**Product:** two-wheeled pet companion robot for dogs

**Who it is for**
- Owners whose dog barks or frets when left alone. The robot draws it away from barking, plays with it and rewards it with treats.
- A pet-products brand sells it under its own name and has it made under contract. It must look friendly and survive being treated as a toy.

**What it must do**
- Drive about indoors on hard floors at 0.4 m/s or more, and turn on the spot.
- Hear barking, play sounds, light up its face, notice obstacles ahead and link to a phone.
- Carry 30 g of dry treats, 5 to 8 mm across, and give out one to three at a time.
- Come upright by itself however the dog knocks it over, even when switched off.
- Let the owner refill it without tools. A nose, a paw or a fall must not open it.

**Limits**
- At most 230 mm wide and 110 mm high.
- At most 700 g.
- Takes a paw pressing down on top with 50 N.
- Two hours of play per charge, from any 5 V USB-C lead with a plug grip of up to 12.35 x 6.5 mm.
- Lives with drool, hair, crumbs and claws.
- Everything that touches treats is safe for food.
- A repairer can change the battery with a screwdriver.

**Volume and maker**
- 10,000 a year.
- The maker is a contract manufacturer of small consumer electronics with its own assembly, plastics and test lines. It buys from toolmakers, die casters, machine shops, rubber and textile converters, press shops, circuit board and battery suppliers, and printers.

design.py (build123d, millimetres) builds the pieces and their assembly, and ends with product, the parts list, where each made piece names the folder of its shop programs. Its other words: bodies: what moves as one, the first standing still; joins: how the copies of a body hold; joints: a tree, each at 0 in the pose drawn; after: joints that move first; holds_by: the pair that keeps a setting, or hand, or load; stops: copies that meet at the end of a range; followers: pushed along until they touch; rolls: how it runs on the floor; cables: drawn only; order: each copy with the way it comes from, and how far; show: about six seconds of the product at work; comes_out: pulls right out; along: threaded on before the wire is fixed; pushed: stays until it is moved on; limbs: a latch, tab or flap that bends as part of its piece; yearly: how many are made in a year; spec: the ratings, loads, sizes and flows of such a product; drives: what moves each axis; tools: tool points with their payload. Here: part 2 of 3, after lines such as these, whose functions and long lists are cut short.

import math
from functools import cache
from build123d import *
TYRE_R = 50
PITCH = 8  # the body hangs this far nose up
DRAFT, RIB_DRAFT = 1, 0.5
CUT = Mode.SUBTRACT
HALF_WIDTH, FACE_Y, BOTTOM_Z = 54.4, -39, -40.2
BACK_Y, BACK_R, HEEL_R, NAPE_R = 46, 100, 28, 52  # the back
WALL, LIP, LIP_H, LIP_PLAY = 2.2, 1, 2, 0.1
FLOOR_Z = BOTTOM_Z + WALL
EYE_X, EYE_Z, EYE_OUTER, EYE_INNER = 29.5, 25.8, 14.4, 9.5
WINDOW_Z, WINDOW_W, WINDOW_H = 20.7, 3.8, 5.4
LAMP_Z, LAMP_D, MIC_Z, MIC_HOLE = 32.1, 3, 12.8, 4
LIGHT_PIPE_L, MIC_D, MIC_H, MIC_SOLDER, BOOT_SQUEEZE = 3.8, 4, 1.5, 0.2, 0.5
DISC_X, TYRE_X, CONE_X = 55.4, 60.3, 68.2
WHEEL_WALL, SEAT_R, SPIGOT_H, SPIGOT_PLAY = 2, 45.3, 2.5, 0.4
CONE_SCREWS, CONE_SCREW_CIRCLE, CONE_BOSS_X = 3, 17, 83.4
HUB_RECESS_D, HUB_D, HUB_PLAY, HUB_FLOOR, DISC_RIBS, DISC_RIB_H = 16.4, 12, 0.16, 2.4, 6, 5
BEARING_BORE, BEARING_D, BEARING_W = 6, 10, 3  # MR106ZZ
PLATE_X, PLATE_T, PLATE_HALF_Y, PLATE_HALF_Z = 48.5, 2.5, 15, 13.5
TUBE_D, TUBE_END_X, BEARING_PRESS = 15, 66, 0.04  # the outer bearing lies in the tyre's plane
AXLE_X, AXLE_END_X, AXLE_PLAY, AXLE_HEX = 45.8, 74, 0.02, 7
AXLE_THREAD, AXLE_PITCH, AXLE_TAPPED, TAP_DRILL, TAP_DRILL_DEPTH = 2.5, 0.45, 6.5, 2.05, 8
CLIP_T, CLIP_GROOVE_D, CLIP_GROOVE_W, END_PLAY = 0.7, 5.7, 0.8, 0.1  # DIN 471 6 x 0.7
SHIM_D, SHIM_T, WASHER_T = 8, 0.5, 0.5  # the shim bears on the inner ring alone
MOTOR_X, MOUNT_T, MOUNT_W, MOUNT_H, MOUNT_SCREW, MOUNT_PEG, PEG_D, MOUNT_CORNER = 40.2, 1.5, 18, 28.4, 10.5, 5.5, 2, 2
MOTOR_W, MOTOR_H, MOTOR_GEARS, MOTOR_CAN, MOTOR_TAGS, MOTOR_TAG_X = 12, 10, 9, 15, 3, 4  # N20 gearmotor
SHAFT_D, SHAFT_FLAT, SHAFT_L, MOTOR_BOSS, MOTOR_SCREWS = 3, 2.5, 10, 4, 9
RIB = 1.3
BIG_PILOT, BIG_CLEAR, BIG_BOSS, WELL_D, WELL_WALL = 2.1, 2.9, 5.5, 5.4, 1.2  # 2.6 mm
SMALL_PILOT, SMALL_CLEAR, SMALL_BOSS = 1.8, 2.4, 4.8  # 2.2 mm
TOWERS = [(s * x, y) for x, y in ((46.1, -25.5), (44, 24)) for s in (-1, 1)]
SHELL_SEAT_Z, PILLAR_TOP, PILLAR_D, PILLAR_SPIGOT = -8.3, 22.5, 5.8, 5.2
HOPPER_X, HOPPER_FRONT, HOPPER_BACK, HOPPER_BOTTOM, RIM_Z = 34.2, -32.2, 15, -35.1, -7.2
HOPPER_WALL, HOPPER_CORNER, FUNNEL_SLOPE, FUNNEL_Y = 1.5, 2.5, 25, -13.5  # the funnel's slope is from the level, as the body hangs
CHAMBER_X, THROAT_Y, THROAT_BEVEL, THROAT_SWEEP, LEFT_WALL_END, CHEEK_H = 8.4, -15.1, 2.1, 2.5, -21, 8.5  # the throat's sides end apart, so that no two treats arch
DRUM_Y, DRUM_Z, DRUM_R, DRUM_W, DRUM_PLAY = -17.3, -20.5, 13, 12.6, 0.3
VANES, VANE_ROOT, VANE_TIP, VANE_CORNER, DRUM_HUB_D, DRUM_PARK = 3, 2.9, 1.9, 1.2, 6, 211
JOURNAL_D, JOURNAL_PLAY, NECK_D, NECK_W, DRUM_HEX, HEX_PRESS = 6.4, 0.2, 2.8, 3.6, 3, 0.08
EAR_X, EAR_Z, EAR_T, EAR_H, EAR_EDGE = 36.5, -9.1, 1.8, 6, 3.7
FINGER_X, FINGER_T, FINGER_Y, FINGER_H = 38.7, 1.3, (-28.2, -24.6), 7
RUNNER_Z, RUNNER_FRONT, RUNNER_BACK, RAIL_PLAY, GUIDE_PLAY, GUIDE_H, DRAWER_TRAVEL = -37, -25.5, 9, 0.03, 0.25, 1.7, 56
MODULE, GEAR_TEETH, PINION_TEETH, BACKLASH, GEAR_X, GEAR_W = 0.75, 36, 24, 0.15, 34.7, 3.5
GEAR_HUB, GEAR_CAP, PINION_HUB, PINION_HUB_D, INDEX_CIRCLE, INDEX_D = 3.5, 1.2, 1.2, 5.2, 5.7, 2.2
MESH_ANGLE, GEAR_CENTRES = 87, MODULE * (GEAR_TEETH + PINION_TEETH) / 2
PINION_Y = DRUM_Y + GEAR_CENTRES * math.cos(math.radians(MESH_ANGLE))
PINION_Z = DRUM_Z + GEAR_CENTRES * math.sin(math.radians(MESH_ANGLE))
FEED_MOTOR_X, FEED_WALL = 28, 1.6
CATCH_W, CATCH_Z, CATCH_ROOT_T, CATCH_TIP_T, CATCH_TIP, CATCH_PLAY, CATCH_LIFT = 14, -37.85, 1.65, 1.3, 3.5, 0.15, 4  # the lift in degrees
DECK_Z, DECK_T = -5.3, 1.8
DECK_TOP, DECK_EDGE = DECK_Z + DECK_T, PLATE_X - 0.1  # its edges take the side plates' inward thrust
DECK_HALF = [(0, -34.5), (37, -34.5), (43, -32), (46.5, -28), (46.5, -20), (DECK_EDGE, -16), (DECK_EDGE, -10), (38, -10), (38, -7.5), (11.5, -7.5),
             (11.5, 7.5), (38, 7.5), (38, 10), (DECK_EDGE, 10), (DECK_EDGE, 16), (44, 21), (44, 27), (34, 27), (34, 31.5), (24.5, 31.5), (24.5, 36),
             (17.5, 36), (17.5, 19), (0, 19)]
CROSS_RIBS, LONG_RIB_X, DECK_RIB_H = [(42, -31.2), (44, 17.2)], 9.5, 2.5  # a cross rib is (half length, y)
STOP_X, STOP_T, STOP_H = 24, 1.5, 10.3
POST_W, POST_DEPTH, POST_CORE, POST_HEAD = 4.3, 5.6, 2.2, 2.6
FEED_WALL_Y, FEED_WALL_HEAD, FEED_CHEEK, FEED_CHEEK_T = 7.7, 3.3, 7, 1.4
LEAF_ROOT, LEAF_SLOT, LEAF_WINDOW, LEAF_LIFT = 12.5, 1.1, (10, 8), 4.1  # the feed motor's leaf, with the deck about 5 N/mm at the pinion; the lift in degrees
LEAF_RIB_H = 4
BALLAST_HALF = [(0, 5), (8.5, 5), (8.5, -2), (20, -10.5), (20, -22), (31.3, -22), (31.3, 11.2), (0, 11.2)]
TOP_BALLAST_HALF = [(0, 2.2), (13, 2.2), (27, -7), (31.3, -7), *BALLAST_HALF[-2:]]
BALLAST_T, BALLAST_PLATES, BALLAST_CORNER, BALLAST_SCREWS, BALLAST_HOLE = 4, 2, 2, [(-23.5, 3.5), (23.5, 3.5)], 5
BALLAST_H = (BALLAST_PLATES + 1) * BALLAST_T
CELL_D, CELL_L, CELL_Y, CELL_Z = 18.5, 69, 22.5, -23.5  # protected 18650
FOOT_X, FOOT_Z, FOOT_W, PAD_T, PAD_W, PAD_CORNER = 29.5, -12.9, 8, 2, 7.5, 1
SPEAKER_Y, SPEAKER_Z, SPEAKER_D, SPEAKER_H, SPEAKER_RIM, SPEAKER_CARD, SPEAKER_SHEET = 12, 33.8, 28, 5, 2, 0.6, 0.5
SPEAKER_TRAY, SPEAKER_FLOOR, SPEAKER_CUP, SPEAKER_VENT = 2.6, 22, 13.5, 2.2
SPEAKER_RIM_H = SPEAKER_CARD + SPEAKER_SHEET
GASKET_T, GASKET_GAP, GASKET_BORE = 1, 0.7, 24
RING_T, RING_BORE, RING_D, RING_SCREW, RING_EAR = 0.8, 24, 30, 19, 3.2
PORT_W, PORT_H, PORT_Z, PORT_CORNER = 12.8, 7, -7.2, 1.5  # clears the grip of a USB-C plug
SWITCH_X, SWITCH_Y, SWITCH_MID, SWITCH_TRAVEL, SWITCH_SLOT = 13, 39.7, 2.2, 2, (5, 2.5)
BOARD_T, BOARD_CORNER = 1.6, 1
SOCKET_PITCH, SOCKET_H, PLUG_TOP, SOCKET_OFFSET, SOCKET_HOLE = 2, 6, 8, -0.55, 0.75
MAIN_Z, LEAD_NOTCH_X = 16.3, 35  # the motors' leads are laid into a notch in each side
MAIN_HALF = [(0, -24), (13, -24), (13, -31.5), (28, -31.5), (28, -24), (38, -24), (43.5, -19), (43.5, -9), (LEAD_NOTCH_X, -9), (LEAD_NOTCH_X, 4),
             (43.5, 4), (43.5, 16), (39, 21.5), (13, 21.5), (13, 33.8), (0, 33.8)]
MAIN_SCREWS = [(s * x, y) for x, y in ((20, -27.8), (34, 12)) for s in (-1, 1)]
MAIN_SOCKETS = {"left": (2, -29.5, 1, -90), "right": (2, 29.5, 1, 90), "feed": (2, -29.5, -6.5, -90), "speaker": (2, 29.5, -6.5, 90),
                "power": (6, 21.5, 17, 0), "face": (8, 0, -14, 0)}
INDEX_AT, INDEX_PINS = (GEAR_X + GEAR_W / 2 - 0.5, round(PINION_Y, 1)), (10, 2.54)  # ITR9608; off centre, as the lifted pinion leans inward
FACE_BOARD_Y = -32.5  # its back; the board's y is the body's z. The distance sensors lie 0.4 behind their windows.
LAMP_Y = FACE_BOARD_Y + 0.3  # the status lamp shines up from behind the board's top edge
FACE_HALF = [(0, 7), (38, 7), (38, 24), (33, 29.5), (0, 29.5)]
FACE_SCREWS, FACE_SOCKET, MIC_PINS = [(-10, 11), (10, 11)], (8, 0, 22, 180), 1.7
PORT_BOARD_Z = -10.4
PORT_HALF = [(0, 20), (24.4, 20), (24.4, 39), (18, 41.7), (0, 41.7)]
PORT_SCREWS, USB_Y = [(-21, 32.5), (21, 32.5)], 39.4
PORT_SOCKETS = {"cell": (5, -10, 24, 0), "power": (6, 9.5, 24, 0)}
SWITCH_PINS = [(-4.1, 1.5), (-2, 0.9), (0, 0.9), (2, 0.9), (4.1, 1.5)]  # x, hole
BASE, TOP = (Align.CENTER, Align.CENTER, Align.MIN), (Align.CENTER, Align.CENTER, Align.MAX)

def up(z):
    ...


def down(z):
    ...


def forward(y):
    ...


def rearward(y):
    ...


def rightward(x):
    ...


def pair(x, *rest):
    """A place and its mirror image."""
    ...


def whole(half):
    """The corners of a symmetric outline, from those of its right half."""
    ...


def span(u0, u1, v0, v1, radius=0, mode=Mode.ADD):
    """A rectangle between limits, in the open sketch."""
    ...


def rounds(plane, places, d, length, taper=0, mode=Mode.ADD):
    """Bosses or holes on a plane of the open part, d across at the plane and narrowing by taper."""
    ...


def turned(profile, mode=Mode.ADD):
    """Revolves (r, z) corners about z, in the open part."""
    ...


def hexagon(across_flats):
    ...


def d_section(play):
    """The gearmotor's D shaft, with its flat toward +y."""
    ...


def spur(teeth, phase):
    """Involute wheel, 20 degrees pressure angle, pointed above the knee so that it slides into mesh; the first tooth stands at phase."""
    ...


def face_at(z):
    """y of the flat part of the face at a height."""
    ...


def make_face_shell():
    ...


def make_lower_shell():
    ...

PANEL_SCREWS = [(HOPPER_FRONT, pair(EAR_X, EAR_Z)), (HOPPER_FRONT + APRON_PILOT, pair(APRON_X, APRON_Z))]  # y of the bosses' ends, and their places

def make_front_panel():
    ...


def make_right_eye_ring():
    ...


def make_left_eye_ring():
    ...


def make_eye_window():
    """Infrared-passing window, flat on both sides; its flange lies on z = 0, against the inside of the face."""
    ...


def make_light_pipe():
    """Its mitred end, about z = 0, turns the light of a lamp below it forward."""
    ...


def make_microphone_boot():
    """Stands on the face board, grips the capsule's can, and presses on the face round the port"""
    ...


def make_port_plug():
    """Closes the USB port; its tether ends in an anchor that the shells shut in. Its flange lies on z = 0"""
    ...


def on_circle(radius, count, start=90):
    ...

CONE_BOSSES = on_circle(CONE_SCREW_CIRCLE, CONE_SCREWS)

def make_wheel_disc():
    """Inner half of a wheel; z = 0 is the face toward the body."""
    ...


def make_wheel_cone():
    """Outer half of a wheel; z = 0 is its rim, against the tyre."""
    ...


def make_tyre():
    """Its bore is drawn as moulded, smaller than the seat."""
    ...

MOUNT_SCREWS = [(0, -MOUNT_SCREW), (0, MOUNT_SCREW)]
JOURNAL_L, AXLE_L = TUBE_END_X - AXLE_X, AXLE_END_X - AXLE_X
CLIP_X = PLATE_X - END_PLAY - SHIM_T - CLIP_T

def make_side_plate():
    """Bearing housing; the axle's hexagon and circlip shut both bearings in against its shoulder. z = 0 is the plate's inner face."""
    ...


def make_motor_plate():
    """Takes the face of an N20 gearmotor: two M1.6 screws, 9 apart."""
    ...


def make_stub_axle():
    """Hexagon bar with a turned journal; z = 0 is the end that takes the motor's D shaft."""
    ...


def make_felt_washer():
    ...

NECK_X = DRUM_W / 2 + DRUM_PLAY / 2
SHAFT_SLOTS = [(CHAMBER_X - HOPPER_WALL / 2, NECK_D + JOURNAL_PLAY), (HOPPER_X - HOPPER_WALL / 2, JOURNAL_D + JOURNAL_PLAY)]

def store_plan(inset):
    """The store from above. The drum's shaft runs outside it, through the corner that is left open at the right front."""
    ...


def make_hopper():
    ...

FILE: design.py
def make_hopper_lid():
    with BuildPart() as lid:
        with BuildSketch(up(RIM_Z)):
            span(-HOPPER_X, HOPPER_X, HOPPER_FRONT, HOPPER_BACK, HOPPER_CORNER)
            span(0, FINGER_X + FINGER_T, *FINGER_Y)
        extrude(amount=HOPPER_WALL)
        with BuildSketch(down(RIM_Z)):  # this finger keeps the gear on its shaft
            span(-FINGER_X - FINGER_T, -FINGER_X, *FINGER_Y)
        extrude(amount=FINGER_H, taper=RIB_DRAFT)
        with BuildSketch(up(RIM_Z)):  # lip, broken at the drum
            add(store_plan(HOPPER_WALL + 0.2))
            offset(amount=-1.2, kind=Kind.INTERSECTION, mode=CUT)
            span(-CHAMBER_X - 1, CHAMBER_X + 4, HOPPER_FRONT, 0, mode=CUT)
        extrude(amount=-2.5)
        for x, width in SHAFT_SLOTS:  # lugs that close the shaft's slots
            with BuildSketch(down(RIM_Z)), Locations((-x, DRUM_Y)):
                Rectangle(1.4, width)
            extrude(amount=RIM_Z - DRUM_Z - width / 2, taper=RIB_DRAFT)
        with BuildSketch(down(RIM_Z)):  # beside this cheek a vane always shuts the way over the drum
            span(CHAMBER_X - HOPPER_WALL, CHAMBER_X, LEFT_WALL_END + 0.3, FUNNEL_Y)
        extrude(amount=CHEEK_H, taper=RIB_DRAFT)
    return lid.part


def make_drum():
    with BuildPart() as vane:
        with BuildSketch():
            Polygon((0, -VANE_ROOT / 2), (DRUM_R, -VANE_TIP / 2), (DRUM_R, VANE_TIP / 2), (0, VANE_ROOT / 2), align=None)
        extrude(amount=DRUM_W / 2, both=True)
        fillet(vane.faces().sort_by(Axis.X)[-1].edges().filter_by(Axis.Y), VANE_CORNER)
    with BuildPart() as drum:
        Cylinder(DRUM_HUB_D / 2, DRUM_W)
        with PolarLocations(0, VANES, DRUM_PARK):
            add(vane.part)
        fillet([e for e in drum.edges().filter_by(Axis.Z) if e.length > DRUM_W - 0.1 and abs(e.center().Y) > 0.1], 0.8)
        with BuildSketch():
            hexagon(DRUM_HEX)
        extrude(amount=DRUM_W, both=True, mode=CUT)
    return drum.part


DRUM_SHAFT_L, NECK_Z = DRUM_W / 2 + GEAR_X + GEAR_W - GEAR_CAP, DRUM_W / 2 + NECK_X


def make_drum_shaft():
    """Hexagon bar with a turned neck; z = 0 is the end that the drum is moulded on."""
    with BuildPart() as shaft:
        with BuildSketch():
            hexagon(DRUM_HEX)
        extrude(amount=DRUM_SHAFT_L)
        turned([(NECK_D / 2, NECK_Z), (DRUM_HEX, NECK_Z), (DRUM_HEX, NECK_Z + NECK_W), (NECK_D / 2, NECK_Z + NECK_W)], CUT)
    return shaft.part


def make_drum_gear():
    with BuildPart() as gear:
        extrude(spur(GEAR_TEETH, MESH_ANGLE), amount=GEAR_W)
        for face in (up(0), down(GEAR_W)):
            with BuildSketch(face):
                Circle(MODULE * GEAR_TEETH / 2 - 3)
                Circle(JOURNAL_D / 2, mode=CUT)
            extrude(amount=1, mode=CUT)
        rounds(down(0), [(0, 0)], JOURNAL_D, GEAR_HUB)
        with BuildSketch(up(-GEAR_HUB)):
            hexagon(DRUM_HEX - HEX_PRESS)
        extrude(amount=GEAR_HUB + GEAR_W - GEAR_CAP, mode=CUT)
        rounds(up(-GEAR_HUB), [(0, 0)], DRUM_HEX + 1, 0.5, 45, CUT)
    return gear.part


def make_feed_pinion():
    """Half a turn moves the drum on by one vane; the index sensor sees through its two windows."""
    with BuildPart() as pinion:
        extrude(spur(PINION_TEETH, MESH_ANGLE + 180 / PINION_TEETH), amount=GEAR_W)
        for face in (up(0), down(GEAR_W)):
            with BuildSketch(face):
                Circle(INDEX_CIRCLE + INDEX_D / 2 + 0.1)
                Circle(JOURNAL_D / 2, mode=CUT)
            extrude(amount=0.8, mode=CUT)
        rounds(down(0.8), [(0, 0)], PINION_HUB_D, PINION_HUB + 0.8)
        rounds(up(0), on_circle(INDEX_CIRCLE, 2), INDEX_D, GEAR_W, mode=CUT)
        extrude(up(-PINION_HUB) * d_section(-HEX_PRESS), amount=PINION_HUB + GEAR_W, mode=CUT)
        rounds(up(-PINION_HUB), [(0, 0)], SHAFT_D + 0.6, 0.7, 45, CUT)
    return pinion.part


# ---------------------------------------------------------------- frame and what it carries

FEED_MOTOR_HOLES = [(MOTOR_BOSS + 0.2, [(PINION_Y, PINION_Z)]), (1.8, [(PINION_Y + s * MOTOR_SCREWS / 2, PINION_Z) for s in (-1, 1)])]
FEED_CHEEKS = [PINION_Y + s * (FEED_WALL_Y - FEED_CHEEK_T / 2) for s in (-1, 1)]
BOSS_CORE_Z = MAIN_Z - 7
LEAF_FRONT, LEAF_END = PINION_Y - FEED_WALL_Y - 0.1, FEED_MOTOR_X + FEED_WALL + 0.9
POSTS = [(x, FACE_BOARD_Y + POST_DEPTH / 2 - 0.13) for x, z in FACE_SCREWS]


def make_frame():
    with BuildPart() as frame:
        with BuildSketch(up(DECK_Z)) as deck:
            Polygon(*whole(DECK_HALF), align=None)
            span(LEAF_END, HALF_WIDTH, LEAF_FRONT - LEAF_SLOT, 0, mode=CUT)  # for the pinion
            fillet(deck.vertices(), 0.8)
            # The feed motor stands on a leaf, which lifts if the gears meet tip to tip as the drawer shuts.
            span(LEAF_ROOT, LEAF_END + 2, LEAF_FRONT - LEAF_SLOT, LEAF_FRONT, 0.5, CUT)
        extrude(amount=DECK_T)
        with BuildSketch(up(DECK_TOP)):  # stiffeners
            for x, y in CROSS_RIBS:
                span(-x, x, y, y + RIB)
            with Locations(*pair(LONG_RIB_X, RIB / 2)):
                span(-RIB / 2, RIB / 2, *(y for x, y in CROSS_RIBS))
        extrude(amount=DECK_RIB_H, taper=DRAFT)
        with BuildSketch(up(DECK_TOP)):  # room for the feed motor, whose tail dips as the leaf lifts
            span(0, LEAF_ROOT, PINION_Y - FEED_WALL_Y + 1, PINION_Y + FEED_WALL_Y - 1)
        extrude(amount=DECK_RIB_H, mode=CUT)
        with BuildSketch(up(DECK_Z)), Locations((LEAF_ROOT - LEAF_WINDOW[0] / 2, PINION_Y)):
            RectangleRounded(*LEAF_WINDOW, 1.5)
        extrude(amount=DECK_T, mode=CUT)
        with BuildSketch(down(DECK_Z)):  # the drawer's stop, and the upper half of the bulkhead
            span(-STOP_X, STOP_X, HOPPER_BACK, HOPPER_BACK + STOP_T)
        extrude(amount=STOP_H, taper=RIB_DRAFT)

        # pillars between the shells
        rounds(down(PILLAR_TOP), TOWERS, PILLAR_D, PILLAR_TOP - DECK_TOP, -RIB_DRAFT)
        rounds(up(DECK_Z), TOWERS, PILLAR_D + 0.5, DECK_T)
        rounds(down(DECK_Z), TOWERS, PILLAR_SPIGOT + 0.2, 0.9, 5)
        rounds(up(DECK_TOP), TOWERS, BIG_CLEAR, PILLAR_TOP - DECK_TOP, -RIB_DRAFT, CUT)
        rounds(down(DECK_TOP), TOWERS, BIG_CLEAR, DECK_T + 1, mode=CUT)

        # bosses of the main board, cored from below, and of the port board
        rounds(down(MAIN_Z), MAIN_SCREWS, SMALL_BOSS, MAIN_Z - DECK_TOP, -RIB_DRAFT)
        rounds(down(BOSS_CORE_Z), MAIN_SCREWS, SMALL_CLEAR, BOSS_CORE_Z - DECK_Z, -RIB_DRAFT, CUT)
        rounds(down(MAIN_Z), MAIN_SCREWS, SMALL_PILOT + 0.05, MAIN_Z - BOSS_CORE_Z, RIB_DRAFT, CUT)
        rounds(down(DECK_Z), PORT_SCREWS, SMALL_BOSS, DECK_Z - PORT_BOARD_Z - BOARD_T, RIB_DRAFT)
        rounds(up(PORT_BOARD_Z), PORT_SCREWS, SMALL_PILOT + 0.08, DECK_TOP - PORT_BOARD_Z, RIB_DRAFT, CUT)

        # posts of the face board
        with BuildSketch(up(DECK_TOP)):
            with Locations(*POSTS):
                RectangleRounded(POST_W, POST_DEPTH, 0.6)
        extrude(amount=FACE_SCREWS[0][1] + POST_HEAD - DECK_TOP, taper=RIB_DRAFT)
        rounds(rearward(FACE_BOARD_Y - 1), FACE_SCREWS, SMALL_PILOT, POST_DEPTH + 2, mode=CUT)
        rounds(up(DECK_Z), POSTS, POST_CORE, BOSS_CORE_Z - DECK_Z, DRAFT, CUT)

        # wall of the feed motor: an N20 face, two M1.6 screws 9 apart
        with BuildSketch(up(DECK_TOP)):
            span(FEED_MOTOR_X - 0.05, FEED_MOTOR_X + FEED_WALL + 0.05, PINION_Y - FEED_WALL_Y, PINION_Y + FEED_WALL_Y)
            for y in FEED_CHEEKS:
                with Locations((FEED_MOTOR_X + 0.5 - FEED_CHEEK / 2, y)):
                    Rectangle(FEED_CHEEK, FEED_CHEEK_T)
        extrude(amount=PINION_Z + FEED_WALL_HEAD - DECK_TOP, taper=RIB_DRAFT)
        with BuildSketch(up(DECK_TOP)):  # its cheeks run on as ribs across both long stiffeners, and hold the pinion in mesh under load
            for y in FEED_CHEEKS:
                span(-LONG_RIB_X, FEED_MOTOR_X, y - FEED_CHEEK_T / 2, y + FEED_CHEEK_T / 2)
        extrude(amount=LEAF_RIB_H, taper=RIB_DRAFT)
        for d, places in FEED_MOTOR_HOLES:
            rounds(rightward(FEED_MOTOR_X - 0.2), places, d, FEED_WALL + 0.4, mode=CUT)

        # hollow feet that press the cell into its saddles
        with BuildSketch(down(DECK_Z)):
            with Locations(*pair(FOOT_X, CELL_Y)):
                RectangleRounded(FOOT_W, FOOT_W, 1.5)
        extrude(amount=DECK_Z - FOOT_Z, taper=DRAFT)
        add(foot_cores(), mode=CUT)
    return frame.part


def foot_cores():
    with BuildPart() as cores:
        with BuildSketch(down(DECK_TOP)):
            with Locations(*pair(FOOT_X, CELL_Y)):
                RectangleRounded(FOOT_W - 3, FOOT_W - 3, 0.6)
        extrude(amount=DECK_TOP - FOOT_Z - 1.5, taper=DRAFT)
    return cores.part


def make_cell_pad():
    with BuildPart() as pad:
        with BuildSketch():
            RectangleRounded(PAD_W, PAD_W, PAD_CORNER)
        extrude(amount=PAD_T)
    return pad.part


def ballast_plate(half):
    with BuildPart() as plate:
        with BuildSketch() as outline:
            Polygon(*whole(half), align=None)
            fillet(outline.vertices(), BALLAST_CORNER)
        extrude(amount=BALLAST_T)
        rounds(up(0), BALLAST_SCREWS, BALLAST_HOLE, BALLAST_T, mode=CUT)
    return plate.part


def make_ballast():
    """Two of these steel plates lie at the lowest point, round the funnel and the catch, and make the body a pendulum."""
    return ballast_plate(BALLAST_HALF)


def make_top_ballast():
    """Fills the room that is left under the funnel."""
    return ballast_plate(TOP_BALLAST_HALF)


def make_speaker_gasket():
    with BuildPart() as gasket:
        with BuildSketch():
            Circle(SPEAKER_D / 2)
            Circle(GASKET_BORE / 2, mode=CUT)
        extrude(amount=GASKET_T)
    return gasket.part


RING_FLANK = math.acos((RING_D / 2 - RING_EAR) / RING_SCREW)
RING_X, RING_Y = RING_D / 2 / math.cos(RING_FLANK), RING_D / 2 / math.sin(RING_FLANK)  # the corners of its rhombus


def make_speaker_ring():
    with BuildPart() as ring:
        with BuildSketch() as flat:
            Polygon((RING_X, 0), (0, RING_Y), (-RING_X, 0), (0, -RING_Y), align=None)
            fillet(flat.vertices().filter_by_position(Axis.X, -1, 1), RING_D / 2)
            fillet(flat.vertices().filter_by_position(Axis.Y, -1, 1), RING_EAR)
            Circle(RING_BORE / 2, mode=CUT)
        extrude(amount=RING_T)
        rounds(up(0), pair(RING_SCREW, 0), SMALL_CLEAR, RING_T, mode=CUT)
    return ring.part


# ---------------------------------------------------------------- bare boards

def socket_pins(socket, behind=False):
    """Where a socket's pins pass its board, pin 1 first."""
    count, x, y, turn = socket
    along = Vector(-1 if behind else 1, 0).rotate(Axis.Z, turn)
    return [(x + along.X * step, y + along.Y * step) for step in ((k - (count - 1) / 2) * SOCKET_PITCH for k in range(count))]


def bare_board(half, holes):
    with BuildPart() as board:
        with BuildSketch() as outline:
            Polygon(*whole(half), align=None)
            fillet(outline.vertices(), BOARD_CORNER)
        extrude(amount=BOARD_T)
        for d, places in holes:
            rounds(up(0), places, d, BOARD_T, mode=CUT)
    return board.part


INDEX_HOLES = [(INDEX_AT[0] + i * INDEX_PINS[0] / 2, INDEX_AT[1] + j * INDEX_PINS[1] / 2) for i in (-1, 1) for j in (-1, 1)]


def make_main_board():
    pins = [pin for socket in MAIN_SOCKETS.values() for pin in socket_pins(socket)]
    return bare_board(MAIN_HALF, [(SMALL_CLEAR, MAIN_SCREWS), (SOCKET_HOLE, pins), (0.8, INDEX_HOLES)])


def make_face_board():
    return bare_board(FACE_HALF, [(SMALL_CLEAR, FACE_SCREWS), (SOCKET_HOLE, socket_pins(FACE_SOCKET, True)), (0.8, pair(MIC_PINS / 2, MIC_Z))])


def make_port_board():
    pins = [pin for socket in PORT_SOCKETS.values() for pin in socket_pins(socket)]
    return bare_board(PORT_HALF, [(SMALL_CLEAR, PORT_SCREWS), (SOCKET_HOLE, pins), *[(d, [(SWITCH_X + x, SWITCH_Y)]) for x, d in SWITCH_PINS]])


# ---------------------------------------------------------------- bought parts

def make_gearmotor():
    """N20 motor and gearbox; its face lies on z = 0."""
    end = -MOTOR_GEARS - MOTOR_CAN
    with BuildPart() as motor:
        for z, t in ((0, 1.5), (1 - MOTOR_GEARS, 1)):  # gearbox plates
            with BuildSketch(down(z)):
                Rectangle(MOTOR_W, MOTOR_H)
            extrude(amount=t)
        rounds(up(0.5 - MOTOR_GEARS), [(s * (MOTOR_W / 2 - 1.1), s * (1.1 - MOTOR_H / 2)) for s in (-1, 1)], 2, MOTOR_GEARS - 1)
        rounds(up(0.8 - MOTOR_GEARS), [(-1.8, -1.8)], 5.8, 3.2)  # a middle gear
        rounds(up(0), [(0, 0)], MOTOR_BOSS, 0.8)
        rounds(up(-2), [(0, 0)], SHAFT_D + 0.06, 4, mode=CUT)
        rounds(up(-2), pair(MOTOR_SCREWS / 2, 0), 1.6, 2, mode=CUT)
        with BuildSketch(down(-MOTOR_GEARS)):
            Circle(MOTOR_W / 2)
            Rectangle(MOTOR_W + 1, MOTOR_H, mode=Mode.INTERSECT)
        extrude(amount=MOTOR_CAN)
        rounds(down(end), [(0, 0)], 5, 1)
        with BuildSketch(down(end)):  # solder tags
            with Locations(*pair(MOTOR_TAG_X, 0)):
                Rectangle(0.4, 1.8)
        extrude(amount=MOTOR_TAGS)
    return motor.part


def make_gearmotor_shaft():
    with BuildPart() as shaft:
        rounds(up(-4.5), [(0, 0)], SHAFT_D, SHAFT_L + 4.5)
        with BuildSketch(up(1)):
            span(-SHAFT_D, SHAFT_D, SHAFT_FLAT - SHAFT_D / 2, SHAFT_D)
        extrude(amount=SHAFT_L, mode=CUT)
        rounds(up(-4.5), [(0, 0)], 7, 2.8)  # the last gear
    return shaft.part


def make_bearing_outer():
    r = BEARING_D / 2
    with BuildPart() as ring:  # with balls and shields
        turned([(3.65, 0.2), (4.4, 0.2), (4.4, 0), (r - 0.15, 0), (r, 0.15), (r, BEARING_W - 0.15), (r - 0.15, BEARING_W), (4.4, BEARING_W),
                (4.4, BEARING_W - 0.2), (3.65, BEARING_W - 0.2)])
    return ring.part


def make_bearing_inner():
    with BuildPart() as ring:
        turned([(BEARING_BORE / 2, 0), (3.6, 0), (3.6, BEARING_W), (BEARING_BORE / 2, BEARING_W)])
        chamfer(ring.edges().filter_by(GeomType.CIRCLE).group_by(SortBy.RADIUS)[0], 0.15)
    return ring.part


def make_circlip():
    inner, lug, gap, wide = CLIP_GROOVE_D / 2, 2.7, 1.5, 2.4
    with BuildPart() as clip:
        with BuildSketch():
            with Locations((0, 0.26)):
                Circle(inner + 1.04)
            span(-gap / 2 - wide, gap / 2 + wide, -inner - lug, -0.6 * inner)
            Circle(inner + lug, mode=Mode.INTERSECT)
            Circle(inner, mode=CUT)
            span(-gap / 2, gap / 2, -2 * inner - lug, 0, mode=CUT)
            with Locations(*pair((gap + wide) / 2, -3.9)):
                Circle(0.6, mode=CUT)
        extrude(amount=CLIP_T)
    return clip.part


def cross_recess(top, size):
    with BuildSketch(down(top)) as cross:
        Rectangle(size, size / 4)
        Rectangle(size / 4, size)
    extrude(cross.sketch, amount=size / 3, mode=CUT)


def make_pan_screw(d, length, head_d, head_h, tapping):
    point, tip = (0.8 * d, 0.1 * d) if tapping else (0.12 * d, 0.38 * d)
    with BuildPart() as screw:
        turned([(0, -length), (tip, -length), (d / 2, point - length), (d / 2, 0), (head_d / 2, 0), (head_d / 2, head_h), (0, head_h)])
        fillet(screw.edges().group_by(Axis.Z)[-1], head_h * 0.45)
        cross_recess(head_h, 0.55 * head_d)
    return screw.part


def make_wheel_screw():
    """ISO 7380 M2.5 x 8, for a 1.5 key."""
    r, length, head_r, head_h = AXLE_THREAD / 2, 8, 2.35, 1.4
    with BuildPart() as screw:
        turned([(0, -length), (r - 0.3, -length), (r, 0.3 - length), (r, 0), (head_r, 0), (head_r, 0.2), (head_r - 0.2, 0.55), (1, head_h), (0, head_h)])
        with BuildSketch(down(head_h)):
            hexagon(1.5)
        extrude(amount=1, mode=CUT)
    return screw.part


def make_washer():
    with BuildPart() as washer:
        turned([(1.6, 0), (3.5, 0), (3.5, WASHER_T), (1.6, WASHER_T)])
    return washer.part


def make_shim():
    with BuildPart() as shim:
        turned([(BEARING_BORE / 2 + 0.02, 0), (SHIM_D / 2, 0), (SHIM_D / 2, SHIM_T), (BEARING_BORE / 2 + 0.02, SHIM_T)])
    return shim.part


def make_cell():
    with BuildPart() as cell:
        Cylinder(CELL_D / 2, CELL_L)
        fillet(cell.edges().filter_by(GeomType.CIRCLE), 0.8)
    return cell.part


def make_speaker():
    """Basket and magnet; the front of the rim lies on z = 0."""
    r, lip, floor, t = SPEAKER_D / 2, SPEAKER_D / 2 - SPEAKER_RIM - 0.8, SPEAKER_FLOOR / 2, SPEAKER_SHEET
    with BuildPart() as basket:
        turned([(0, -SPEAKER_TRAY), (floor, -SPEAKER_TRAY), (lip, -SPEAKER_CARD), (r, -SPEAKER_CARD), (r, -SPEAKER_RIM_H), (lip + t, -SPEAKER_RIM_H),
                (floor + 0.4, -SPEAKER_TRAY - t), (0, -SPEAKER_TRAY - t)])
        rounds(up(-SPEAKER_H), on_circle((SPEAKER_CUP + SPEAKER_FLOOR) / 4, 6, 0), SPEAKER_VENT, SPEAKER_H, mode=CUT)
        rounds(up(-SPEAKER_H), [(0, 0)], SPEAKER_CUP, SPEAKER_H - SPEAKER_TRAY)
        fillet(basket.edges().group_by(Axis.Z)[0], 0.5)
    return basket.part


def make_speaker_cone():
    edge, dome, roll, film = SPEAKER_D / 2 - SPEAKER_RIM, 0.36 * SPEAKER_CUP, 0.07 * SPEAKER_D, 0.25
    with BuildPart() as cone:
        with BuildSketch(Plane.XZ):
            with BuildLine():
                sides = []
                for high, low in ((lift - SPEAKER_CARD, lift + 0.6 - SPEAKER_TRAY) for lift in (0, film)):
                    rim = Line((edge - 0.02, high), (edge - 0.8, high))
                    bead = ThreePointArc(rim @ 1, (edge - 0.8 - roll / 2, high + 0.1 * roll), (edge - 0.8 - roll, high))
                    Line(bead @ 1, (dome, low))
                    cap = ThreePointArc((dome, low), (dome / 2, low + 0.19 * dome), (0, low + 0.25 * dome))
                    sides.append((rim @ 0, cap @ 1))
                for ends in zip(*sides):
                    Line(*ends)
            make_face()
        revolve(axis=Axis.Z)
    return cone.part


def make_speaker_rim():
    with BuildPart() as rim:
        Cylinder(SPEAKER_D / 2, SPEAKER_CARD, align=TOP)
        Cylinder(SPEAKER_D / 2 - SPEAKER_RIM, SPEAKER_CARD, align=TOP, mode=CUT)
    return rim.part


def make_speaker_terminals():
    y, z = -(SPEAKER_FLOOR + SPEAKER_CUP) / 4, -SPEAKER_TRAY - SPEAKER_SHEET
    with BuildPart() as terminals:
        with Locations((0, y, z)):
            Box(0.38 * SPEAKER_CUP, (SPEAKER_FLOOR - SPEAKER_CUP) / 2 - 0.6, 0.6, align=TOP)
        rounds(down(z - 0.6), pair(0.1 * SPEAKER_CUP, y), 0.16 * SPEAKER_CUP, 0.2)  # solder
    return terminals.part


def make_microphone():
    """The capsule's can; its back lies on z = 0."""
    with BuildPart() as can:
        Cylinder(MIC_D / 2, MIC_H, align=BASE)
        fillet(can.edges().group_by(Axis.Z)[-1], 0.25)
        fillet(can.edges().group_by(Axis.Z)[0], 0.15)
        rounds(up(0), [(0, 0)], MIC_D - 1.2, 0.2, mode=CUT)
        rounds(up(0.2), [(0, 0)], MIC_D - 0.4, MIC_H - 0.4, mode=CUT)
        rounds(down(MIC_H), [(0, 0)], 0.5, 0.5, mode=CUT)
    return can.part


def make_microphone_cloth():
    with BuildPart() as cloth:
        rounds(up(MIC_H), [(0, 0)], 2.6, 0.2)
    return cloth.part


def make_microphone_back():
    with BuildPart() as back:
        rounds(up(0.2), [(0, 0)], MIC_D - 0.4, 0.4)
    return back.part


def make_microphone_terminals():
    with BuildPart() as terminals:
        rounds(down(0.2), pair(MIC_PINS / 2, 0), 0.9, 0.4)
        rounds(down(0.2), pair(MIC_PINS / 2, 0), 0.4, 2.2)
        with BuildSketch(up(0.2)):  # joins ground to the can
            span(MIC_PINS / 2, MIC_D / 2 - 0.6, -0.225, 0.225)
        extrude(amount=-0.05)
    return terminals.part


def make_index_sensor():
    """Slotted light barrier, hanging from z = 0."""
    with BuildPart() as sensor:
        with BuildSketch(Plane.XZ):
            span(-6.5, 6.5, -10, 0)
            span(-2.6, 2.6, -11, -2.5, mode=CUT)
        extrude(amount=3, both=True)
        rounds(up(0), [(x - INDEX_AT[0], y - INDEX_AT[1]) for x, y in INDEX_HOLES], 0.5, 3)
    return sensor.part


def make_switch_body():
    """Right-angle slide switch; its lever points to -y."""
    with BuildPart() as body:
        with Locations((0, 0, SWITCH_MID)):
            Box(8.2, 4.5, 4)
            with Locations((0, -0.4)):  # steel frame
                Box(8.6, 3.7, 4.4)
            with Locations((0, -2.25)):
                Box(2.2 + SWITCH_TRAVEL, 2, 1.7, mode=CUT)
        with Locations(*[(x, 0, -1.2) for x, hole in SWITCH_PINS[1:-1]]):
            Box(0.6, 0.4, 4)
        with Locations(*pair(SWITCH_PINS[-1][0], 0, -1)):
            Box(0.3, 1.1, 4)
    return body.part


def make_switch_lever():
    with BuildPart() as lever:
        with Locations((-SWITCH_TRAVEL / 2, -1.3, SWITCH_MID)):
            Box(2, 4.95, 1.5, align=(Align.CENTER, Align.MAX, Align.CENTER))
    return lever.part


def plug_section(count, grip=0):
    """A JST PH housing from above, with the rib that keys it."""
    half = (count - 1) * SOCKET_PITCH / 2 + grip
    span(-half - 1.45, half + 1.45, SOCKET_OFFSET - 1.75, SOCKET_OFFSET + 1.75)
    span(-half - 0.5, half + 0.5, SOCKET_OFFSET, SOCKET_OFFSET + 2.25)


def make_socket(count):
    with BuildPart() as socket:
        with Locations((0, SOCKET_OFFSET)):
            Box((count - 1) * SOCKET_PITCH + 3.9, 4.5, SOCKET_H, align=BASE)
        with BuildSketch(up(1.2)):
            plug_section(count)
        extrude(amount=SOCKET_H, mode=CUT)
        rounds(down(0), socket_pins((count, 0, 0, 0)), 0.5, 3.4)
    return socket.part


def make_plug(count):
    with BuildPart() as plug:
        with BuildSketch(up(1.2)):
            plug_section(count, grip=0.02)
        extrude(amount=PLUG_TOP - 1.2)
        with Locations((0, SOCKET_OFFSET, PLUG_TOP - 0.8)):
            Box((count - 1) * SOCKET_PITCH + 3.8, 4.5, 0.8, align=BASE)
    return plug.part


# ---------------------------------------------------------------- places

BODY = Location((0, 0, TYRE_R), (-PITCH, 0, 0))
LEFT, RIGHT = BODY * Rot(0, 0, 180), BODY
SIDES = (LEFT, RIGHT)
MAIN_BOARD, PORT_BOARD = BODY * Pos(0, 0, MAIN_Z), BODY * Pos(0, 0, PORT_BOARD_Z)
FACE_BOARD = BODY * forward(FACE_BOARD_Y).location


def across(side, x, y=0, z=0):
    """On the left or right side of the body, with z pointing outward."""
    return side * rightward(x).location * Pos(y, z)


def on(plane, u=0, v=0):
    return BODY * plane.location * Pos(u, v)


def seated(board, socket):
    return board * Pos(socket[1], socket[2], BOARD_T) * Rot(0, 0, socket[3])


FLIP = Rot(0, 180, 0)
SOCKETS = {
    **{name: seated(MAIN_BOARD, socket) for name, socket in MAIN_SOCKETS.items()},
    "cell": seated(PORT_BOARD, PORT_SOCKETS["cell"]),
    "supply": seated(PORT_BOARD, PORT_SOCKETS["power"]),
    "sensors": FACE_BOARD * Pos(*FACE_SOCKET[1:3]) * Rot(0, 0, FACE_SOCKET[3]) * FLIP,
}
TWO_POLE, SIX_POLE, EIGHT_POLE = ("left", "right", "feed", "speaker"), ("power", "supply"), ("face", "sensors")
POLES = {"Two": 2, "Five": 5, "Six": 6, "Eight": 8}
BEARING_STATIONS = (PLATE_X, TUBE_END_X - BEARING_W)
FEED_MOTOR = across(RIGHT, FEED_MOTOR_X, PINION_Y, PINION_Z)
SPEAKER = BODY * Pos(0, SPEAKER_Y, SPEAKER_Z) * Rot(0, 0, 90)
MICROPHONE, POWER_SWITCH = FACE_BOARD * Pos(0, MIC_Z, BOARD_T + MIC_SOLDER), PORT_BOARD * Pos(SWITCH_X, SWITCH_Y, BOARD_T) * Rot(0, 0, 180)
RING_Z = SPEAKER_Z - SPEAKER_RIM_H - RING_T

if __name__ == "__main__":
    disc, cone, tyre, axle, felt = make_wheel_disc(), make_wheel_cone(), make_tyre(), make_stub_axle(), make_felt_washer()
    side_plate, motor_plate, window, pad = make_side_plate(), make_motor_plate(), make_eye_window(), make_cell_pad()
    motor, shaft, outer, inner, circlip = make_gearmotor(), make_gearmotor_shaft(), make_bearing_outer(), make_bearing_inner(), make_circlip()
    shell_screw, cone_screw = make_pan_screw(2.6, 38, 4.9, 2.16, True), make_pan_screw(2.6, 8, 4.9, 2.16, True)
    small_screw, motor_screw = make_pan_screw(2.2, 6.5, 4.2, 1.83, True), make_pan_screw(1.6, 3, 3.2, 1.3, False)
    wheel_screw, washer, shim, ballast = make_wheel_screw(), make_washer(), make_shim(), make_ballast()
    socket, plug = {n: make_socket(n) for n in POLES.values()}, {n: make_plug(n) for n in POLES.values()}

    assembly = Compound(children=[
        BODY * make_lower_shell(),  # Lower shell-1
        BODY * make_face_shell(),  # Face shell-1
        BODY * make_left_eye_ring(),  # Left eye ring-1
        BODY * make_right_eye_ring(),  # Right eye ring-1
        *[on(forward(face_at(WINDOW_Z) + WALL), x, z) * Rot(-DRAFT, 0, 0) * window for x, z in pair(EYE_X, WINDOW_Z)],  # Eye window
        on(forward(LAMP_Y), 0, LAMP_Z) * make_light_pipe(),  # Light pipe-1
        on(rearward(BACK_Y), 0, PORT_Z) * Rot(0, 0, 180) * make_port_plug(),  # Port plug-1
        SPEAKER * make_speaker(),  # Speaker-1
        SPEAKER * make_speaker_cone(),  # Speaker cone-1
        SPEAKER * make_speaker_rim(),  # Speaker rim-1
        SPEAKER * make_speaker_terminals(),  # Speaker terminals-1
        SPEAKER * make_speaker_gasket(),  # Speaker gasket-1
        on(up(RING_Z), 0, SPEAKER_Y) * make_speaker_ring(),  # Speaker ring-1
        *[on(up(RING_Z), *place) * FLIP * small_screw for place in pair(RING_SCREW, SPEAKER_Y)],  # Speaker screw
        *[on(up(SHELL_SEAT_Z), *place) * FLIP * shell_screw for place in TOWERS],  # Shell screw
        *[on(up(FLOOR_Z + k * BALLAST_T)) * ballast for k in range(BALLAST_PLATES)],  # Ballast
        on(up(FLOOR_Z + BALLAST_H - BALLAST_T)) * make_top_ballast(),  # Top ballast-1
        *[on(up(FLOOR_Z + BALLAST_H), *place) * washer for place in BALLAST_SCREWS],  # Ballast washer
        *[on(up(FLOOR_Z + BALLAST_H + WASHER_T), *place) * small_screw for place in BALLAST_SCREWS],  # Ballast screw
        across(RIGHT, 0, CELL_Y, CELL_Z) * make_cell(),  # Cell-1
        *[on(up(FOOT_Z - PAD_T), *place) * pad for place in pair(FOOT_X, CELL_Y)],  # Cell pad
        BODY * make_frame(),  # Frame-1
        MAIN_BOARD * make_main_board(),  # Main board-1
        *[MAIN_BOARD * Pos(*place, BOARD_T) * small_screw for place in MAIN_SCREWS],  # Main board screw
        MAIN_BOARD * Pos(*INDEX_AT) * make_index_sensor(),  # Index sensor-1
        FACE_BOARD * make_face_board(),  # Face board-1
        *[FACE_BOARD * Pos(*place, BOARD_T) * small_screw for place in FACE_SCREWS],  # Face board screw
        MICROPHONE * make_microphone(),  # Microphone-1
        MICROPHONE * make_microphone_cloth(),  # Microphone cloth-1
        MICROPHONE * make_microphone_back(),  # Microphone back-1
        MICROPHONE * make_microphone_terminals(),  # Microphone terminals-1

        FACE_BOARD * Pos(0, MIC_Z, BOARD_T) * make_microphone_boot(),  # Microphone boot-1
        PORT_BOARD * make_port_board(),  # Port board-1
        *[PORT_BOARD * Pos(*place) * FLIP * small_screw for place in PORT_SCREWS],  # Port board screw
        POWER_SWITCH * make_switch_body(),  # Power switch-1
        POWER_SWITCH * make_switch_lever(),  # Power switch lever-1
        *[SOCKETS[name] * socket[2] for name in TWO_POLE],  # Two-pole socket
        *[SOCKETS[name] * plug[2] for name in TWO_POLE],  # Two-pole plug
        SOCKETS["cell"] * socket[5],  # Five-pole socket-1
        SOCKETS["cell"] * plug[5],  # Five-pole plug-1
        *[SOCKETS[name] * socket[6] for name in SIX_POLE],  # Six-pole socket
        *[SOCKETS[name] * plug[6] for name in SIX_POLE],  # Six-pole plug
        *[SOCKETS[name] * socket[8] for name in EIGHT_POLE],  # Eight-pole socket
        *[SOCKETS[name] * plug[8] for name in EIGHT_POLE],  # Eight-pole plug
        *[across(side, PLATE_X) * side_plate for side in SIDES],  # Side plate
        *[across(side, x) * outer for side in SIDES for x in BEARING_STATIONS],  # Bearing outer ring
        *[across(side, x) * inner for side in SIDES for x in BEARING_STATIONS],  # Bearing inner ring
        *[across(side, TUBE_END_X) * felt for side in SIDES],  # Felt washer
        *[across(side, MOTOR_X) * motor_plate for side in SIDES],  # Motor plate
        *[across(side, MOTOR_X, *place) * FLIP * small_screw for side in SIDES for place in MOUNT_SCREWS],  # Motor plate screw
        *[across(side, MOTOR_X) * motor for side in SIDES],  # Wheel motor
        *[across(side, MOTOR_X) * shaft for side in SIDES],  # Wheel motor shaft
        *[across(side, MOTOR_X + MOUNT_T, *place) * motor_screw for side in SIDES for place in pair(MOTOR_SCREWS / 2, 0)],  # Motor screw
        *[across(side, AXLE_X) * axle for side in SIDES],  # Stub axle
        *[across(side, CLIP_X + CLIP_T) * shim for side in SIDES],  # Shim
        *[across(side, CLIP_X) * circlip for side in SIDES],  # Circlip
        *[across(side, DISC_X) * disc for side in SIDES],  # Wheel disc
        *[across(side, AXLE_END_X + HUB_FLOOR) * washer for side in SIDES],  # Wheel washer
        *[across(side, AXLE_END_X + HUB_FLOOR + WASHER_T) * wheel_screw for side in SIDES],  # Wheel screw
        *[across(side, TYRE_X) * tyre for side in SIDES],  # Tyre
        *[across(side, CONE_X) * cone for side in SIDES],  # Wheel cone
        *[across(side, CONE_BOSS_X - WHEEL_WALL, *place) * FLIP * cone_screw for side in SIDES for place in CONE_BOSSES],  # Cone screw
        FEED_MOTOR * motor,  # Feed motor-1
        FEED_MOTOR * shaft,  # Feed motor shaft-1
        *[FEED_MOTOR * Pos(*place, FEED_WALL) * motor_screw for place in pair(MOTOR_SCREWS / 2, 0)],  # Motor screw
        across(RIGHT, GEAR_X, PINION_Y, PINION_Z) * make_feed_pinion(),  # Feed pinion-1
        BODY * make_hopper(),  # Hopper-1
        BODY * make_hopper_lid(),  # Hopper lid-1
        across(RIGHT, 0, DRUM_Y, DRUM_Z) * make_drum(),  # Drum-1
        across(RIGHT, -DRUM_W / 2, DRUM_Y, DRUM_Z) * make_drum_shaft(),  # Drum shaft-1
        across(RIGHT, GEAR_X, DRUM_Y, DRUM_Z) * make_drum_gear(),  # Drum gear-1
        BODY * make_front_panel(),  # Front panel-1
        *[on(rearward(y + EAR_T), *place) * small_screw for y, places in PANEL_SCREWS for place in places],  # Panel screw
    ])


# ---------------------------------------------------------------- the product

def at(x, y, z, place=BODY):
    """A point of the body, or of a placed piece, in the room."""
    return [round(v, 3) for v in (place * Pos(x, y, z)).position]


def way(x, y, z, place=BODY):
    return [round(v, 5) for v in (place * Pos(x, y, z)).position - place.position]


UP, DOWN, FRONT, REAR = way(0, 0, 1), way(0, 0, -1), way(0, -1, 0), way(0, 1, 0)


def copies(name, *numbers):
    return [f"{name}-{n}" for n in numbers]


def put(names, source=None, travel=30):
    return {"put": [names] if isinstance(names, str) else names, **({"from": source, "travel": travel} if source else {})}


def wheel_copies(n):
    return [*(f"{name}-{n}" for name in ("Wheel disc", "Wheel cone", "Tyre", "Stub axle", "Shim", "Circlip", "Wheel screw", "Wheel washer", "Wheel motor shaft")),
            *copies("Bearing inner ring", 2 * n - 1, 2 * n), *copies("Cone screw", 3 * n - 2, 3 * n - 1, 3 * n)]


def drive_steps(n, name):
    """A wheel with its axle, bearings and motor, built aside."""
    outward, inward = way(0, 0, 1, across(SIDES[n - 1], 0)), way(0, 0, -1, across(SIDES[n - 1], 0))
    return [
        {"group": f"{name} wheel", "steps": [
            put(f"Wheel disc-{n}"), put(f"Stub axle-{n}", inward), put(f"Wheel washer-{n}", outward), put(f"Wheel screw-{n}", outward),
            put(f"Tyre-{n}", outward), put(f"Wheel cone-{n}", outward, 40), put(copies("Cone screw", 3 * n - 2, 3 * n - 1, 3 * n), inward, 45)]},
        {"group": f"{name} motor", "steps": [
            put([f"Wheel motor-{n}", f"Wheel motor shaft-{n}"]), put(f"Motor plate-{n}", outward, 15),
            put(copies("Motor screw", 2 * n - 1, 2 * n), outward, 15)]},
        {"group": f"{name} drive", "steps": [
            put(f"Side plate-{n}"),
            put([f"Bearing outer ring-{2 * n - 1}", f"Bearing inner ring-{2 * n - 1}"], inward, 15),
            put([f"Bearing outer ring-{2 * n}", f"Bearing inner ring-{2 * n}"], outward, 15),
            put(f"Felt washer-{n}", outward, 15), put(f"@{name} wheel", outward, 35), put(f"Shim-{n}", inward, 15), put(f"Circlip-{n}", inward, 15),
            put(f"@{name} motor", inward, 15), put(copies("Motor plate screw", 2 * n - 1, 2 * n), inward, 40)]},
    ]


def pole(name, k):
    """Where wire k leaves a plug: its place on the body."""
    count = {**dict.fromkeys(TWO_POLE, 2), "cell": 5, **dict.fromkeys(SIX_POLE, 6), **dict.fromkeys(EIGHT_POLE, 8)}[name]
    return (BODY.inverse() * SOCKETS[name] * Pos((k - (count - 1) / 2) * SOCKET_PITCH, SOCKET_OFFSET, PLUG_TOP)).position


def lead(d, colour, *points):
    """A wire through points of the body, each with the way it runs there."""
    return {"d": d, "finish": f"{colour} plastic", "through": [["body", at(*place), way(*Vector(heading).normalized())] for place, heading in points]}


def over(start, end):
    """A loop up from one place and down into another, at the height of the second."""
    start = Vector(*start, end.Z)
    rise = min((end - start).length / 2, 4.2)
    return [(start, (0, 0, 1)), ((start + end) / 2 + Vector(0, 0, rise), end - start), (end, (0, 0, -1))]


def cables():
    leads, tag = [], MOTOR_GEARS + MOTOR_CAN + MOTOR_TAGS
    notch, under = LEAD_NOTCH_X + 1.5, MAIN_Z - 7.5
    for k, colour in enumerate(("red", "black")):
        for side, name in ((-1, "left"), (1, "right")):
            end = pole(name, k)
            x, y, rising = side * (MOTOR_X - tag), math.copysign(MOTOR_TAG_X, end.Y - MAIN_SOCKETS[name][2]), (side * notch, end.Y)
            leads.append(lead(0.9, colour, ((x, y, 0), (-side, 0, 0)), ((x - side * 4, y, under / 2), (0, 0, 1)), ((x, y, under), (side, 0, 0)),
                              ((side * (notch - 5), end.Y, under), (side, 0, 0)), ((*rising, under + 5), (0, 0, 1)), *over(rising, end)))
        end = pole("feed", k)
        y, rising = PINION_Y + math.copysign(MOTOR_TAG_X, end.Y - MAIN_SOCKETS["feed"][2]), (-notch, end.Y)
        leads.append(lead(0.9, colour, ((FEED_MOTOR_X - tag, y, PINION_Z), (-1, 0, 0)), ((5 - notch, end.Y, under), (-1, 0, 0)),
                          ((*rising, under + 5), (0, 0, 1)), *over(rising, end)))
        end, pad = pole("speaker", k), SPEAKER_Y + 2.7 * (k - 0.5)
        leads.append(lead(0.8, colour, ((9.5, pad, SPEAKER_Z - 4.3), (1, 0, -0.2)), ((RING_SCREW - 3, pad, SPEAKER_Z - 5.5), (1, 0, 0)),
                          ((21 + 1.5 * k, SPEAKER_Y - 6, SPEAKER_Z - 5.5), (0, -1, 0)), ((19 + 1.5 * k, -18, end.Z + 4), (0, -1, 0)),
                          ((25, -25 + 1.5 * k, end.Z + 4), (1, 0, 0)), ((end.X - 1.5 * k, -18, end.Z + 4), (0, 1, 0)),
                          ((end.X, end.Y - 5, end.Z + 4 + 1.5 * (end.Y > MAIN_SOCKETS["speaker"][2])), (0, 1, 0)), (end, (0, 0, -1))))
    for k, colour in enumerate(("red", "black", "yellow", "black", "red")):
        end, step = pole("cell", k), 1.3 * (k - 2)
        leads.append(lead(1.1, colour, ((-CELL_L / 2, CELL_Y + 3 + step, CELL_Z + 4), (-1, 0, 0)), ((-39.4, CELL_Y + 7 + step, CELL_Z + 11), (0, 0.3, 1)),
                          ((-37.5, CELL_Y + 8.1 + step, DECK_TOP + 1), (0.2, 0, 1)),
                          ((end.X - 7, end.Y + 5 + step, end.Z + 7.5), (1, -0.6, 0)), (end, (0, 0, -1))))
    for k, colour in enumerate(("red", "red", "black", "black", "white", "green")):
        start, end = pole("supply", k), pole("power", k)
        rising = (end.X, start.Y)
        leads.append(lead(1, colour, (start, (0, 0, 1)), ((*rising, MAIN_Z - 1), (0, 0, 1)), *over(rising, end)))
    for k in range(8):
        start, end = pole("sensors", k), pole("face", k)
        loop = over((start.X, start.Y + 3.2), end + Vector(0, 0, 1.5))[:2]
        leads.append(lead(0.7, "red" if k == 0 else "grey", (start, (0, 1, 0)), *loop, (end, (0, 0, -1))))
    return leads


def made(folder, material, finish):
    return {"folder": folder, "material": material, "finish": finish}


def bought(name, material, finish, grams, **more):
    return {"bought": name, "material": material, "finish": finish, "grams": grams, **more}


WHITE = "#f4f4f4 plastic"
WHEEL_MOTOR, FEED_GEARMOTOR = "micro metal gear motor N20, 3 V, 100 rpm", "micro metal gear motor N20, 3 V, 30 rpm"
MOTOR_THREADS = [{"male": False, "d": 1.6, "pitch": 0.35, "from": [x, 0, 0], "to": [x, 0, -1.5]} for x, in pair(MOTOR_SCREWS / 2)]
BEARING, SWITCH = "ball bearing MR106ZZ 6 x 10 x 3", "slide switch SPDT, 8.6 x 4.4, 2 mm travel, lever 4, right angle"
LOUDSPEAKER, CAPSULE = "small loudspeaker 28 x 5, 8 ohm, 0.5 W", "electret microphone capsule 4 x 1.5, pins, -42 dB"
SPEAKER_PARTS = ["Speaker-1", "Speaker cone-1", "Speaker rim-1", "Speaker terminals-1"]
MICROPHONE_PARTS = ["Microphone-1", "Microphone cloth-1", "Microphone back-1", "Microphone terminals-1"]
SOCKET_BOARDS = {**dict.fromkeys(copies("Two-pole socket", 1, 2, 3, 4) + ["Six-pole socket-1", "Eight-pole socket-1"], "Main board-1"),
                 "Five-pole socket-1": "Port board-1", "Six-pole socket-2": "Port board-1", "Eight-pole socket-2": "Face board-1"}
MAIN_BOARD_SOCKETS = [name for name, board in SOCKET_BOARDS.items() if board == "Main board-1"]

product = {
    "name": "Two-wheeled pet companion robot",
    "yearly": 10000,
    "pieces": {
        "Lower shell": made("lower_shell", "PC-ABS", WHITE),
        "Face shell": made("face_shell", "PC-ABS", WHITE),
        "Front panel": made("front_panel", "PC-ABS", WHITE),
        "Left eye ring": made("left_eye_ring", "PC", "#ffffff plastic"),
        "Right eye ring": made("right_eye_ring", "PC", "#ffffff plastic"),
        "Eye window": made("eye_window", "PC", "#202024 plastic"),
        "Light pipe": made("light_pipe", "acrylic", "clear"),
        "Microphone boot": made("microphone_boot", "silicone", "black rubber"),
        "Port plug": made("port_plug", "silicone", "#e6e6e6 rubber"),
        "Wheel disc": made("wheel_disc", "PC-ABS", WHITE),
        "Wheel cone": made("wheel_cone", "PC-ABS", WHITE),
        "Tyre": made("tyre", "TPE", "#1e96e6 rubber"),
        "Side plate": made("side_plate", "PA6-GF30", "black plastic"),
        "Motor plate": made("motor_plate", "galvanised steel DX51D", "zinc steel"),
        "Stub axle": {**made("stub_axle", "free-cutting steel 11SMnPb30", "nickel"),
                      "threads": [{"male": False, "d": AXLE_THREAD, "pitch": AXLE_PITCH, "from": [0, 0, AXLE_L], "to": [0, 0, AXLE_L - AXLE_TAPPED]}]},
        "Felt washer": made("felt_washer", "felt", "grey felt"),
        "Frame": made("frame", "ABS", "#8a8f96 plastic"),
        "Ballast": made("ballast", "mild steel S235", "zinc steel"),
        "Top ballast": made("top_ballast", "mild steel S235", "zinc steel"),
        "Cell pad": made("cell_pad", "foam", "black foam"),
        "Speaker gasket": made("speaker_gasket", "foam", "black foam"),
        "Speaker ring": made("speaker_ring", "galvanised steel DX51D", "zinc steel"),
        "Hopper": made("hopper", "copolyester", "#46484c plastic"),
        "Hopper lid": made("hopper_lid", "copolyester", "clear"),
        "Drum": made("drum", "silicone", "#c8c8c8 rubber"),
        "Drum shaft": made("drum_shaft", "stainless steel 304", "stainless steel"),
        "Drum gear": made("drum_gear", "acetal (POM)", "#e8e6dc plastic"),
        "Feed pinion": made("feed_pinion", "PA6", "black plastic"),
        "Main board": made("main_board", "FR4", "green"),
        "Face board": made("face_board", "FR4", "green"),
        "Port board": made("port_board", "FR4", "green"),
        "Wheel motor": bought(WHEEL_MOTOR, "steel", "zinc steel", 8.5, threads=MOTOR_THREADS),
        "Wheel motor shaft": bought(WHEEL_MOTOR, "steel", "steel", 1.5),
        "Feed motor": bought(FEED_GEARMOTOR, "steel", "zinc steel", 8.5, threads=MOTOR_THREADS),
        "Feed motor shaft": bought(FEED_GEARMOTOR, "steel", "steel", 1.5),
        "Bearing outer ring": bought(BEARING, "bearing steel", "steel", 0.5),
        "Bearing inner ring": bought(BEARING, "bearing steel", "steel", 0.3),
        "Shim": bought("shim ring 6 x 8 x 0.5", "steel", "steel", 0.09),
        "Circlip": bought("shaft circlip DIN 471 6 x 0.7, groove 5.7 x 0.8", "spring steel", "blackened steel", 0.14, flexible=True),
        "Cell": bought("lithium-ion battery pack, one 18650 cell 3.6 V 2600 mAh, with protection board, 100k B4100 thermistor and five leads, "
                       "in a watertight sleeve that splits if the cell vents",
                       "steel", "#2f6fc0 plastic", 49),
        "Speaker": bought(LOUDSPEAKER, "zinc steel", "zinc steel", 5.2),
        "Speaker cone": bought(LOUDSPEAKER, "polyester film", "black", 0.16, flexible=True),  # sealed on its gasket, it keeps drool out
        "Speaker rim": bought(LOUDSPEAKER, "grey board", "grey", 0.08),
        "Speaker terminals": bought(LOUDSPEAKER, "epoxy board with solder pads", "green", 0.03),
        "Microphone": bought(CAPSULE, "aluminium", "aluminium", 0.03),
        "Microphone cloth": bought(CAPSULE, "polyester cloth", "black", 0.0003),
        "Microphone back": bought(CAPSULE, "glass epoxy board", "green", 0.015),
        "Microphone terminals": bought(CAPSULE, "tinned copper", "tin", 0.002),
        "Index sensor": bought("slotted photo interrupter ITR9608", "plastic", "black plastic", 0.7),
        "Power switch": bought(SWITCH, "zinc steel", "zinc steel", 0.37),
        "Power switch lever": bought(SWITCH, "pom", "black plastic", 0.04),
        **{f"{word}-pole socket": bought(f"JST PH board socket B{n}B-PH-K, {n} pins, 2 A", "PA66", "#f0ead8 plastic", 0.06 * n) for word, n in POLES.items()},
        **{f"{word}-pole plug": bought(f"JST PH keyed plug PHR-{n} with crimp contacts, 2 A", "PA66", "white plastic", 0.07 * n) for word, n in POLES.items()},
        "Shell screw": {"bought": "TAPPING 2.6x38"},
        "Cone screw": {"bought": "TAPPING 2.6x8"},
        **{f"{use} screw": {"bought": "TAPPING 2.2x6.5"} for use in ("Speaker", "Main board", "Face board", "Port board", "Motor plate", "Panel", "Ballast")},
        "Motor screw": {"bought": "ISO7045 M1.6x3"},  # with a locking patch
        "Wheel screw": {"bought": "ISO7380 M2.5x8"},  # with a locking patch
        "Wheel washer": {"bought": "ISO7089 M3"},  # a size up, to cover the hub
        "Ballast washer": {"bought": "ISO7089 M3"},
    },
    "bodies": {
        "body": ["Lower shell-1"],
        "left wheel": wheel_copies(1),
        "right wheel": wheel_copies(2),
        "drawer": ["Hopper-1", "Hopper lid-1", "Front panel-1", *copies("Panel screw", 1, 2, 3, 4)],
        "drum": ["Drum-1", "Drum shaft-1", "Drum gear-1"],
        "pinion": ["Feed pinion-1", "Feed motor shaft-1"],
        "switch lever": ["Power switch lever-1"],
    },
    "joins": [
        *[[name, "Face shell-1", "glue"] for name in ("Left eye ring-1", "Right eye ring-1", "Eye window-1", "Eye window-2", "Light pipe-1")],
        *[[f"Bearing outer ring-{k}", f"Side plate-{(k + 1) // 2}", "press"] for k in (1, 2, 3, 4)],
        *[[f"Tyre-{n}", f"Wheel disc-{n}", "press"] for n in (1, 2)],
        *[[f"Felt washer-{n}", f"Side plate-{n}", "glue"] for n in (1, 2)],
        *[[f"Cell pad-{n}", "Frame-1", "glue"] for n in (1, 2)],
        *[[name, board, "solder"] for name, board in SOCKET_BOARDS.items()],
        *[[name.replace("socket", "plug"), name, "press"] for name in SOCKET_BOARDS],
        ["Index sensor-1", "Main board-1", "solder"], ["Microphone terminals-1", "Face board-1", "solder"], ["Power switch-1", "Port board-1", "solder"],
        ["Microphone cloth-1", "Microphone-1", "glue"], ["Microphone boot-1", "Microphone-1", "press"], ["Port plug-1", "Lower shell-1", "snap"],
        ["Feed pinion-1", "Feed motor shaft-1", "press"],  # pressed on with the shaft's inner end held, through the open gearbox
        ["Drum gear-1", "Drum shaft-1", "press"], ["Drum-1", "Drum shaft-1", "overmould"],
        ["Speaker gasket-1", "Face shell-1", "glue"], ["Hopper lid-1", "Hopper-1", "rests"],
    ],
    "joints": [
        {"name": "left wheel", "type": "hinge", "on": "body", "moves": "left wheel", "at": at(-TUBE_END_X, 0, 0), "axis": [1, 0, 0]},
        {"name": "right wheel", "type": "hinge", "on": "body", "moves": "right wheel", "at": at(TUBE_END_X, 0, 0), "axis": [1, 0, 0]},
        {"name": "drawer", "type": "slide", "on": "body", "moves": "drawer", "at": at(0, 0, HOPPER_BOTTOM), "axis": FRONT, "range": [0, DRAWER_TRAVEL],
         "comes_out": True, "after": {"catch": CATCH_LIFT}, "holds_by": ["Lower shell-1", "Front panel-1"]},
        {"name": "treat drum", "type": "hinge", "on": "drawer", "moves": "drum", "at": at(0, DRUM_Y, DRUM_Z), "axis": [1, 0, 0]},
        {"name": "feed pinion", "type": "hinge", "on": "motor leaf", "moves": "pinion", "at": at(FEED_MOTOR_X, PINION_Y, PINION_Z), "axis": [1, 0, 0]},
        {"name": "power", "type": "slide", "on": "body", "moves": "switch lever", "at": at(0, 0, SWITCH_MID, POWER_SWITCH),
         "axis": [-1, 0, 0], "range": [0, SWITCH_TRAVEL], "holds_by": ["Power switch-1", "Power switch lever-1"]},
    ],
